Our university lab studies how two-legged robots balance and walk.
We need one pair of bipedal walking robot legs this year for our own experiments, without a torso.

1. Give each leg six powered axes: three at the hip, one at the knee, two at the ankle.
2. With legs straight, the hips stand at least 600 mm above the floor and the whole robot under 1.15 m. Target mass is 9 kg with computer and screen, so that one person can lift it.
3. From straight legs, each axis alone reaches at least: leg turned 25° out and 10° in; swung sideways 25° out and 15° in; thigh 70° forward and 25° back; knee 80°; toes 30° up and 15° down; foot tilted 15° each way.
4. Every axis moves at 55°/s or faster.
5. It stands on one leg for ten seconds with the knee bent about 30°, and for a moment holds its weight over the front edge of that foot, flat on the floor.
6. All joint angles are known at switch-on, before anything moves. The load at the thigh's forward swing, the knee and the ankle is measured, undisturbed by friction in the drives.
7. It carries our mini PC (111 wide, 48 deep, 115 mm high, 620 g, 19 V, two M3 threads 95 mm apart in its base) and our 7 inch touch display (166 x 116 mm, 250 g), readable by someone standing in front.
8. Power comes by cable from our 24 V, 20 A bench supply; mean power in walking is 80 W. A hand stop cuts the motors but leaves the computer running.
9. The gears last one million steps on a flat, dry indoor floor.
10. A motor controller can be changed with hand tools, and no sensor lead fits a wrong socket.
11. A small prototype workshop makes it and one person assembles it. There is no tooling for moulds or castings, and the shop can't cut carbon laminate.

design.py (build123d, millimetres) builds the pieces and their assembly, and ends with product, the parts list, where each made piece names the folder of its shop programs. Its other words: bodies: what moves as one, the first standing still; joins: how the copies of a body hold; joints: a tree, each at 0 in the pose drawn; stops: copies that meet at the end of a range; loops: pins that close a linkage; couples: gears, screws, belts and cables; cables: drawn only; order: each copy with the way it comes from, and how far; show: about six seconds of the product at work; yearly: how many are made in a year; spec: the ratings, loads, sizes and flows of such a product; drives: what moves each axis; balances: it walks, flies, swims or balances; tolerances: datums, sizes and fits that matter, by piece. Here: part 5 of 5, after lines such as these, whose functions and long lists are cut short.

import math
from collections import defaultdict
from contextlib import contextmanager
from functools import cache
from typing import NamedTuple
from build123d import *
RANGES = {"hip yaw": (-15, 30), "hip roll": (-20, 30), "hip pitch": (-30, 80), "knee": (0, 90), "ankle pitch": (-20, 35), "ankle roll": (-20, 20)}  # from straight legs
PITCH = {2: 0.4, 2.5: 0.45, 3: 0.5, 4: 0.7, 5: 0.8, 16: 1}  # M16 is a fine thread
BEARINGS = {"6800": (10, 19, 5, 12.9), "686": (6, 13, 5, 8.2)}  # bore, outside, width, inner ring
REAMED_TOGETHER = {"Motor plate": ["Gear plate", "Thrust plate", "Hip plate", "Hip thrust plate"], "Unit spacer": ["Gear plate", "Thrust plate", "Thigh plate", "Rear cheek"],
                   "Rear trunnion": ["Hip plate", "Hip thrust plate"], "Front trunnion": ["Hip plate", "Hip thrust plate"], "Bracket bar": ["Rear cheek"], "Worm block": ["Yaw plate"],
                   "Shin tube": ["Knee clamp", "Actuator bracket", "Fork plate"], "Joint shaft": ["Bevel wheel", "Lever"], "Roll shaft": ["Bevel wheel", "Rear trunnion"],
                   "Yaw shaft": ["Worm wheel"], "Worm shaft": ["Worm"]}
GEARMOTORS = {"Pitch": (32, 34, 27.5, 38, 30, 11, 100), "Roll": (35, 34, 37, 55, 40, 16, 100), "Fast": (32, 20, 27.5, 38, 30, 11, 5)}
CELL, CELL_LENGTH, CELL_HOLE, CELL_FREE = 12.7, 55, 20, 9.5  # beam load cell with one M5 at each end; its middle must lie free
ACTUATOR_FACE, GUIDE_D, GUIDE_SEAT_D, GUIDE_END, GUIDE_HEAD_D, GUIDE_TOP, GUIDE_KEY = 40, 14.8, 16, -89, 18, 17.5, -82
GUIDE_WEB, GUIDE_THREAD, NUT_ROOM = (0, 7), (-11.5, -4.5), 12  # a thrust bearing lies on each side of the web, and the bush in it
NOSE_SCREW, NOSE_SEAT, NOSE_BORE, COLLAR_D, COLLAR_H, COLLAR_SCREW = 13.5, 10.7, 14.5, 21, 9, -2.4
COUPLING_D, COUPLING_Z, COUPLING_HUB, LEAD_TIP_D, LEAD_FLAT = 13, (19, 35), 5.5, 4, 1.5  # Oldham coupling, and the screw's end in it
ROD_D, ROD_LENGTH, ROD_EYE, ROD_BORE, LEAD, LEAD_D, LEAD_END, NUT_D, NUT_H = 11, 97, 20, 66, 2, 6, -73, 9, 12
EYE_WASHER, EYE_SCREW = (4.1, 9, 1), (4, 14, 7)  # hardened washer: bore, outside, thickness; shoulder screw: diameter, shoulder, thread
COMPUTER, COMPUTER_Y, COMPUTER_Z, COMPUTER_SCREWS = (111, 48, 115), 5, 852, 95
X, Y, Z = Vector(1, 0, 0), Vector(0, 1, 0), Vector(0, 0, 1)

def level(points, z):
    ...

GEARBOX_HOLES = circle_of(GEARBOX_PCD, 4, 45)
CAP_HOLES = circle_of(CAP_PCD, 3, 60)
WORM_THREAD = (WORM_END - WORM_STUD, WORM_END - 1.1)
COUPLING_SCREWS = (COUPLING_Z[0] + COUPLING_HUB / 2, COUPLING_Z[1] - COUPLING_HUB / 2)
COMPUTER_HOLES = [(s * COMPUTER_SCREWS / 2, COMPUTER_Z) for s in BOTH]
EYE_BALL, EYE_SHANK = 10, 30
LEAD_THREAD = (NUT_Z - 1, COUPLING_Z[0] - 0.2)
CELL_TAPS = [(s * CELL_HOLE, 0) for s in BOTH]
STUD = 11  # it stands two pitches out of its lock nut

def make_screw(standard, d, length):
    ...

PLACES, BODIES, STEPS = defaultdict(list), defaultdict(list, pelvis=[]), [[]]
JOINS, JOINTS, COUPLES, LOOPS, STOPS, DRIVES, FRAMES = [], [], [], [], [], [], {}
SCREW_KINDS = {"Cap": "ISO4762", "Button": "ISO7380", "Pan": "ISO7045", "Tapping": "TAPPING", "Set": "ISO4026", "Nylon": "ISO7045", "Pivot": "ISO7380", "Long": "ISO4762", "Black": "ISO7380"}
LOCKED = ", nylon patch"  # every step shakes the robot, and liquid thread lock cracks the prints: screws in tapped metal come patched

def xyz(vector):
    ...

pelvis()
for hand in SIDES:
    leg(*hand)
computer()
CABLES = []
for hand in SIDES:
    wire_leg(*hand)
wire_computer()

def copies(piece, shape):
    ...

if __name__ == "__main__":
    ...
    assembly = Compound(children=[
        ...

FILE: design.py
        *copies("Tapping screw 2.2x25", make_screw("TAPPING", 2.2, 25)),  # Tapping screw 2.2x25
        *copies("Tapping screw 2.2x6.5", make_screw("TAPPING", 2.2, 6.5)),  # Tapping screw 2.2x6.5
        *copies("Tapping screw 2.9x13", make_screw("TAPPING", 2.9, 13)),  # Tapping screw 2.9x13
        *copies("Tapping screw 2.9x9.5", make_screw("TAPPING", 2.9, 9.5)),  # Tapping screw 2.9x9.5
    ])


# ---------------------------------------------------------------- the product

ALU, STEEL, ALLOY, STAINLESS, PRINT = "aluminium 6061-T6", "steel C45", "alloy steel 42CrMo4", "stainless steel 303", "PETG"
RED, GREEN, BLUE, GREY, BLACK, WHITE = "#d2432e plastic", "#6fd873 plastic", "#1660ae plastic", "#7d848c plastic", "#1e1e20 plastic", "#eceef4 plastic"


def made(folder, material, finish):
    return {"folder": folder, "material": material, "finish": finish}


def bought(name, material, finish=None, grams=None, threads=None):
    return {"bought": name, "material": material, "finish": finish or material, **({"grams": grams} if grams else {}), **({"threads": threads} if threads else {})}


def thread(d, points, depth, way=Z, male=False):
    return [{"male": male, "d": d, "pitch": PITCH[d], "from": list(p), "to": xyz(Vector(p) + way * depth)} for p in points]


def gearmotor_parts(kind, name, grams):
    _, box, _, can = GEARMOTORS[kind][:4]
    return {f"{kind} gearbox": bought(name, "steel", "stainless steel", grams[0], thread(3, level(GEARBOX_HOLES, 0), 6)), f"{kind} gearbox output": bought(name, "steel", grams=grams[1]),
            f"{kind} motor": bought(name, "steel", "zinc steel", grams[2], thread(2, level(CAP_HOLES, box + can), 5, -Z)), f"{kind} motor rotor": bought(name, "steel", "copper", grams[3])}


def fastener(piece):
    kind, *_, size = piece.removesuffix(LOCKED).split()
    if kind == "Dowel":
        return bought(f"hardened dowel pin ISO 8734, {size} m6", "bearing steel", "steel")
    standard = {**SCREW_KINDS, "Lock": "ISO10511", "Nut": "ISO4032", "Brass": "ISO7089", "Plain": "ISO7089"}[kind]
    black = kind in ("Cap", "Set", "Black") or piece.startswith("Button screw M4")
    return {"bought": f"{standard} {size}", "finish": "blackened steel" if black else {"Nylon": WHITE, "Brass": "brass"}.get(kind, "stainless steel")}


PIECES = {
    "Pelvis bottom plate": made("pelvis_bottom_plate", ALU, "aluminium"),
    "Yaw housing": made("yaw_housing", PRINT, BLUE),
    "Yaw housing left": made("yaw_housing_left", PRINT, BLUE),
    "Worm block": made("worm_block", ALU, "aluminium"),
    "Worm shaft": made("worm_shaft", STEEL, "steel"),
    "Short worm spacer": made("short_worm_spacer", STEEL, "steel"),
    "Long worm spacer": made("long_worm_spacer", STEEL, "steel"),
    "Blue encoder cap": made("encoder_cap", PRINT, BLUE),
    "Worm adapter": made("worm_adapter", PRINT, BLUE),
    "Yaw plate": made("yaw_plate", ALU, "aluminium"),
    "Yaw shaft": made("yaw_shaft", ALLOY, "steel"),
    "Post": made("post", ALU, "aluminium"),
    "Lifting stem": made("lifting_stem", ALU, "aluminium"),
    "Post clamp": made("post_clamp", ALU, "aluminium"),
    "Pelvis top plate": made("pelvis_top_plate", ALU, "aluminium"),
    "Blue board tray": made("board_tray", PRINT, BLUE),
    "Joint board": made("joint_board", "FR4", BLACK),
    "Sensor arm": made("sensor_arm", PRINT, BLACK),
    "Arm sleeve": made("arm_sleeve", ALU, "aluminium"),
    "Blue sensor box": made("sensor_box", PRINT, BLUE),
    "Bracket bar": made("bracket_bar", ALU, "aluminium"),
    "Rear cheek": made("rear_cheek", ALU, "aluminium"),
    "Unit spacer": made("unit_spacer", ALU, "#7d848c anodised"),
    "Roll shaft": made("roll_shaft", ALLOY, "steel"),
    "Gear plate": made("gear_plate", ALU, "aluminium"),
    "Thrust plate": made("thrust_plate", ALU, "aluminium"),
    "Hip plate": made("hip_plate", ALU, "aluminium"),
    "Hip thrust plate": made("hip_thrust_plate", ALU, "aluminium"),
    "Red encoder cap": made("roll_encoder_cap", PRINT, RED),
    "Red motor ring": made("motor_ring", ALU, "#d2432e anodised"),
    "Motor plate": made("motor_plate", ALU, "aluminium"),
    "Red gear cover": made("gear_cover", PRINT, RED),

    "Board plate": made("board_plate", ALU, "aluminium"),
    "Red board tray": made("board_tray", PRINT, RED),
    "Red sensor box": made("sensor_box", PRINT, RED),
    "Rear trunnion": made("rear_trunnion", ALU, "aluminium"),
    "Joint shaft": made("joint_shaft", ALLOY, "steel"),
    "Hip cover right": made("hip_cover_right", PRINT, GREEN),
    "Hip cover left": made("hip_cover_left", PRINT, GREEN),
    "Front trunnion": made("front_trunnion", ALU, "aluminium"),
    "Green encoder cap": made("encoder_cap", PRINT, GREEN),
    "Green motor ring": made("motor_ring", ALU, "#6fd873 anodised"),
    "Shaft ring": made("shaft_ring", ALU, "aluminium"),
    "Roll ring": made("roll_ring", ALU, "aluminium"),
    "Shaft collar": made("shaft_collar", ALU, "aluminium"),
    "Thigh plate": made("thigh_plate", ALU, "aluminium"),
    "Bearing holder": made("bearing_holder", PRINT, GREY),
    "Green board tray": made("board_tray", PRINT, GREEN),
    "Holder sleeve": made("holder_sleeve", ALU, "aluminium"),
    "Hip anchor plate": made("hip_anchor_plate", ALLOY, "steel"),
    "Knee anchor plate": made("knee_anchor_plate", ALLOY, "steel"),
    "Anchor": made("anchor", ALU, "aluminium"),
    "Thigh spacer": made("thigh_spacer", ALU, "aluminium"),
    "Twin tray": made("twin_tray", PRINT, BLUE),
    "Green gear cover": made("gear_cover", PRINT, GREEN),
    "Drive hub": made("drive_hub", ALU, "aluminium"),
    "Lever": made("lever", ALU, "aluminium"),
    "Yoke plate": made("yoke_plate", ALU, "aluminium"),
    "Knee clamp": made("knee_clamp", ALU, "aluminium"),
    "Green sensor box": made("sensor_box", PRINT, GREEN),
    "Shin tube": made("shin_tube", ALU, "aluminium"),
    "Actuator bracket": made("actuator_bracket", ALU, "aluminium"),
    "Guide tube": made("guide_tube", ALU, "aluminium"),
    "Push rod": made("push_rod", ALU, "dark grey anodised aluminium"),
    "Actuator nose": made("actuator_nose", PRINT, BLUE),
    "Guide collar": made("guide_collar", ALU, "#1660ae anodised"),
    "Ankle cross": made("ankle_cross", ALU, "#1e1e20 anodised"),
    "Short cross pin": made("short_cross_pin", STEEL, "steel"),
    "Cross pin": made("cross_pin", STEEL, "steel"),
    "Fork plate": made("fork_plate", ALU, "aluminium"),
    "Ankle clamp": made("ankle_clamp", PRINT, GREY),
    "Foot cheek": made("foot_cheek", ALU, "aluminium"),
    "Ankle arm": made("ankle_arm", PRINT, BLACK),
    "Ankle sleeve": made("ankle_sleeve", ALU, "aluminium"),
    "Foot sleeve": made("foot_sleeve", ALU, "aluminium"),
    "Foot frame right": made("foot_frame_right", PRINT, BLACK),
    "Side cell seat": made("side_cell_seat", ALU, "#1e1e20 anodised"),
    "Heel cell seat": made("heel_cell_seat", ALU, "#1e1e20 anodised"),
    "Side lug": made("side_lug", ALU, "aluminium"),
    "Heel lug": made("heel_lug", ALU, "aluminium"),
    "Sole": made("sole", ALU, "#1e1e20 anodised"),
    "Corner boss": made("corner_boss", PRINT, BLACK),
    "Hip arm post": made("hip_arm_post", ALU, "aluminium"),
    "Hip arm right": made("hip_arm_right", PRINT, BLACK),
    "Roll pivot": made("roll_pivot", STAINLESS, "stainless steel"),
    "Front cheek": made("front_cheek", ALU, "aluminium"),
    "Foot frame left": made("foot_frame_left", PRINT, BLACK),
    "Hip arm left": made("hip_arm_left", PRINT, BLACK),
    "Computer carrier": made("computer_carrier", PRINT, BLACK),
    "Screen stay": made("screen_stay", PRINT, BLACK),
    "Screen back": made("screen_back", "acrylic", BLACK),
    "Screen frame": made("screen_frame", "acrylic", WHITE),
    "Master board": made("master_board", "FR4", BLACK),
    **gearmotor_parts("Pitch", "planetary gearmotor 24 V 12 W, 32 mm gearbox 100:1, 27.5 mm motor with rear shaft", (95, 35, 50, 25)),
    **gearmotor_parts("Roll", "planetary gearmotor 24 V 20 W, 35 mm gearbox 100:1, 37 mm motor with rear shaft", (110, 40, 140, 70)),
    **gearmotor_parts("Fast", "planetary gearmotor 24 V 12 W, 32 mm gearbox 5:1, 27.5 mm motor with rear shaft", (55, 15, 50, 25)),
    "Encoder board": bought("quadrature Hall encoder 5 V, 13 pulses", "FR4", "green plastic", 2),
    "Encoder magnet": bought("quadrature Hall encoder 5 V, 13 pulses", "ferrite", BLACK, 1.5),
    "Potentiometer": bought("cermet potentiometer 10 kOhm, 300 degrees, 12.5 mm, 3 mm flatted shaft", "plastic", GREY, 4),
    "Potentiometer shaft": bought("cermet potentiometer 10 kOhm, 300 degrees, 12.5 mm, 3 mm flatted shaft", "steel", grams=1),
    "Potentiometer pad": bought("self-adhesive rubber pad 10 x 3", "rubber", "black rubber", 0.3),
    "Load cell": bought("beam load cell 50 kg, 55 x 12.7 x 12.7", "aluminium", grams=18, threads=thread(5, level(CELL_TAPS, -CELL / 2), CELL)),
    "Gauge cover": bought("beam load cell 50 kg, 55 x 12.7 x 12.7", "silicone", "#f1efe4 plastic", 0.3),
    "Bevel wheel": bought("bevel gear, module 1, 50 teeth, 5:1, teeth case-hardened 60 HRC, soft hub, plain bore 10", "case-hardening steel 16MnCr5", "steel"),
    "Bevel pinion": bought("bevel pinion, module 1, 10 teeth, 5:1, case-hardened 60 HRC, ground journals, 6 mm D bore", "case-hardening steel 16MnCr5", "steel"),
    "Shim pack": bought("steel shims 10 x 12.5, pack of 0.2 to 0.8", "spring steel", "steel"),
    "Needle bearing": bought("drawn cup needle bearing HK0509, 5 x 9 x 9", "bearing steel", "steel", 2),
    "Grease plug": bought("rubber blanking plug 5", "rubber NBR", "black rubber"),
    "Parallel key": bought("parallel key DIN 6885 A 3 x 3 x 8", "steel C45", "steel"),
    "Worm": bought("worm, module 1, one start, right hand, hardened flanks, soft hub, bore 6", "steel C45", "steel"),
    "Worm wheel": bought("worm wheel, module 1, 30 teeth, bore 10", "phosphor bronze", "bronze"),
    "Lead screw": bought("lead screw Tr6x2 with round bronze nut 9 x 12 and 5 mm journal", "stainless steel", grams=18, threads=thread(5, [(0, 0, LEAD_THREAD[0])], LEAD_THREAD[1] - LEAD_THREAD[0], Z, True)),
    "Lead nut": bought("lead screw Tr6x2 with round bronze nut 9 x 12 and 5 mm journal", "bronze"),
    "Screw bush": bought("oiled sintered bronze bush 5 x 7 x 6", "sintered bronze", "bronze"),
    "Screw coupling": bought("Oldham coupling 13 x 16, bores 4 and 6, 0.5 N m", "aluminium", threads=thread(3, [(COUPLING_D / 2, 0, z) for z in COUPLING_SCREWS], (COUPLING_D - LEAD_TIP_D) / 2, -X)),
    "Eye washer": bought("hardened washer 4.1 x 9 x 1, 45 HRC", "steel C45", "steel"),
    "Shoulder screw": bought("socket shoulder screw 4 x 14, thread M4 x 7, 12.9, black oxide, nylon patch", "alloy steel 42CrMo4", "blackened steel", threads=thread(4, [(0, 0, -EYE_SCREW[1] - 1)], EYE_SCREW[2] - 1, -Z, True)),
    "Rod end": bought("rod end M4, wide ball, 23 degrees", "steel", grams=9, threads=thread(4, [(0, 0, ROD_EYE - 4)], EYE_SHANK - ROD_EYE + 4, Z, True)),
    "Rod end ball": bought("rod end M4, wide ball, 23 degrees", "steel", grams=3),
    "Spherical bearing ring": bought("polymer spherical bearing 16 x 28", "plastic", BLACK, 3),
    "Spherical bearing ball": bought("polymer spherical bearing 16 x 28", "plastic", BLACK, 3),
    "Link bearing": bought("flanged ball bearing F6800-2RS", "bearing steel", "steel", 6),
    **{f"Bearing {size} {ring} ring": {"bought": f"BEARING {size}"} for size in BEARINGS for ring in ("outer", "inner")},
    **{f"Flanged bearing {size} {ring} ring": bought(f"flanged ball bearing F{size}ZZ", "bearing steel", "steel") for size in ("6800", "686") for ring in ("outer", "inner")},
    **{f"Thrust {name} washer": bought("thrust ball bearing F5-10M, 5 x 10 x 4", "bearing steel", "steel") for name in ("seat", "shaft")},
    "H-bridge module": bought("H-bridge module 24 V 6 A with current chopping and screw terminal", "FR4", "#20282a plastic", 7),
    "H-bridge terminal": bought("H-bridge module 24 V 6 A with current chopping and screw terminal", "plastic", "#2a8fdc plastic", 4),
    "Mini PC": bought("mini PC 19 V 25 W, 115 x 111 x 48", "plastic", "#17171a plastic", 620, thread(3, [(x, COMPUTER[1] / 2, 0) for x, _ in COMPUTER_HOLES], 6, -Y)),
    "Mini PC trim": bought("mini PC 19 V 25 W, 115 x 111 x 48", "aluminium"),
    "Attitude sensor": bought("IMU module BNO055, gyroscope and accelerometer, I2C, 5 V", "FR4", "#1d3f8f plastic", 3),
    "Display": bought("7 inch touch display, HDMI, 5 V 2.5 W", "glass", "#7f9094 plastic", 250),
    "Display bezel": bought("7 inch touch display, HDMI, 5 V 2.5 W", "stainless steel"),
    "Screen spacer": bought("nylon spacer 6 x 3.2 x 6", "PA6", WHITE),
    "USB hub": bought("plug-in USB hub, 3 ports", "plastic", BLACK, 15),
    "Plug": bought("moulded plug of a USB or HDMI lead", "plastic", "#2b2b2e plastic", 6),
    "Mini plug": bought("moulded mini-B plug of a USB lead", "plastic", "#2b2b2e plastic", 4),
    "Barrel plug": bought("moulded 3.5 mm plug of the hub's 5 V lead", "plastic", "#2b2b2e plastic", 3),
    "USB dongle": bought("USB radio dongle", "plastic", BLACK, 2),
    "Ferrite bead": bought("moulded ferrite bead 11 x 19 of a USB lead", "ferrite", "#2b2b2e plastic", 5),
    **{f"Board plug {ways} ways": bought(f"keyed plug JST XHP-{ways}", "PA6", WHITE, 0.3) for ways in (3, 4, 5)},
    "Load cell plug": bought("keyed plug JST PHR-4", "PA6", WHITE, 0.2),
    "Tie mount": bought("self-adhesive cable tie mount 18 x 10", "PA6", BLACK, 0.4),
    **{f"{name} mount tie": bought("cable tie 80 x 3", "PA6", colour, 0.2) for name, colour in (("Green", "#17703a plastic"), ("Red", RED))},
    **{f"{name} cable tie": bought(f"cable tie {length} x 3", "PA6", colour, 0.4) for name, length, colour in (("White", 120, WHITE), ("Green", 80, "#17703a plastic"), ("Red", 80, RED))},
    "Stop switch": bought("latching cord stop switch 24 V DC 20 A", "plastic", RED, 9),
    "Stop switch lever": bought("latching cord stop switch 24 V DC 20 A", "plastic", "#2f8f4f plastic", 1),
    **{f"{name} banana plug": bought("4 mm banana plug", "plastic", colour, 4) for name, colour in (("Plus", RED), ("Minus", BLACK))},
    "Foot pad": bought("rubber foot 14 x 5 with M4 stud", "rubber", "#d5d9da rubber", 2, thread(4, [(0, 0, 0)], STUD, Z, True)),
}
PIECES["Worm shaft"]["threads"] = thread(4, [(0, 0, WORM_THREAD[0])], WORM_THREAD[1] - WORM_THREAD[0], Z, True)
PIECES["Guide tube"]["threads"] = thread(GUIDE_SEAT_D, [(0, 0, GUIDE_THREAD[0])], GUIDE_THREAD[1] - GUIDE_THREAD[0], Z, True)
PIECES["Guide collar"]["threads"] = thread(GUIDE_SEAT_D, [(0, 0, 0)], COLLAR_H / 2)
PIECES.update({piece: fastener(piece) for piece in PLACES if piece not in PIECES})


def pose(seconds, **sides):
    return {"move": {f"{side} {name}": value for side, values in sides.items() for name, value in zip(RANGES, values)}, "seconds": seconds}


SHOW = [pose(0.5, right=(0, 6, 0, 0, 0, -6), left=(0, -6, 0, 0, 0, 6)),
        pose(1.1, right=(0, 10, 32, 48, 10, -6), left=(0, -6, 0, 0, 0, 6)),
        pose(1.3, right=(18, 5, 8, -10, -18, -5), left=(0, 0, -14, -8, 6, 0)),
        pose(0.7, right=(0, -6, 0, 0, 0, 6), left=(0, 6, -12, 22, 5, -6)),
        pose(1.0, right=(0, -6, 0, 0, 0, 6), left=(0, 10, 32, 48, 10, -6)),
        pose(1.3, right=(0, 0, -14, -8, 6, 0), left=(18, 5, 8, -10, -18, -5)),
        pose(0.5, right=(0, 0, 0, 0, 0, 0), left=(0, 0, 0, 0, 0, 0))]

product = {
    "name": "Biped walking robot legs",
    "yearly": 1,
    "pieces": PIECES,
    "bodies": dict(BODIES),
    "joins": JOINS,
    "joints": JOINTS,
    "stops": STOPS,
    "loops": LOOPS,
    "couples": COUPLES,
    "drives": DRIVES,
    "balances": True,
    "cables": CABLES,
    "order": STEPS[0],
    "show": SHOW,
    "tolerances": {"together": [[piece, mate] for piece, mates in REAMED_TOGETHER.items() for mate in mates if "folder" in PIECES[mate]]},  # the made pairs; a bought hub is drilled by its shaft's sheet
    "spec": {"grams": 9000, "volts": 24, "watts": 80},
}
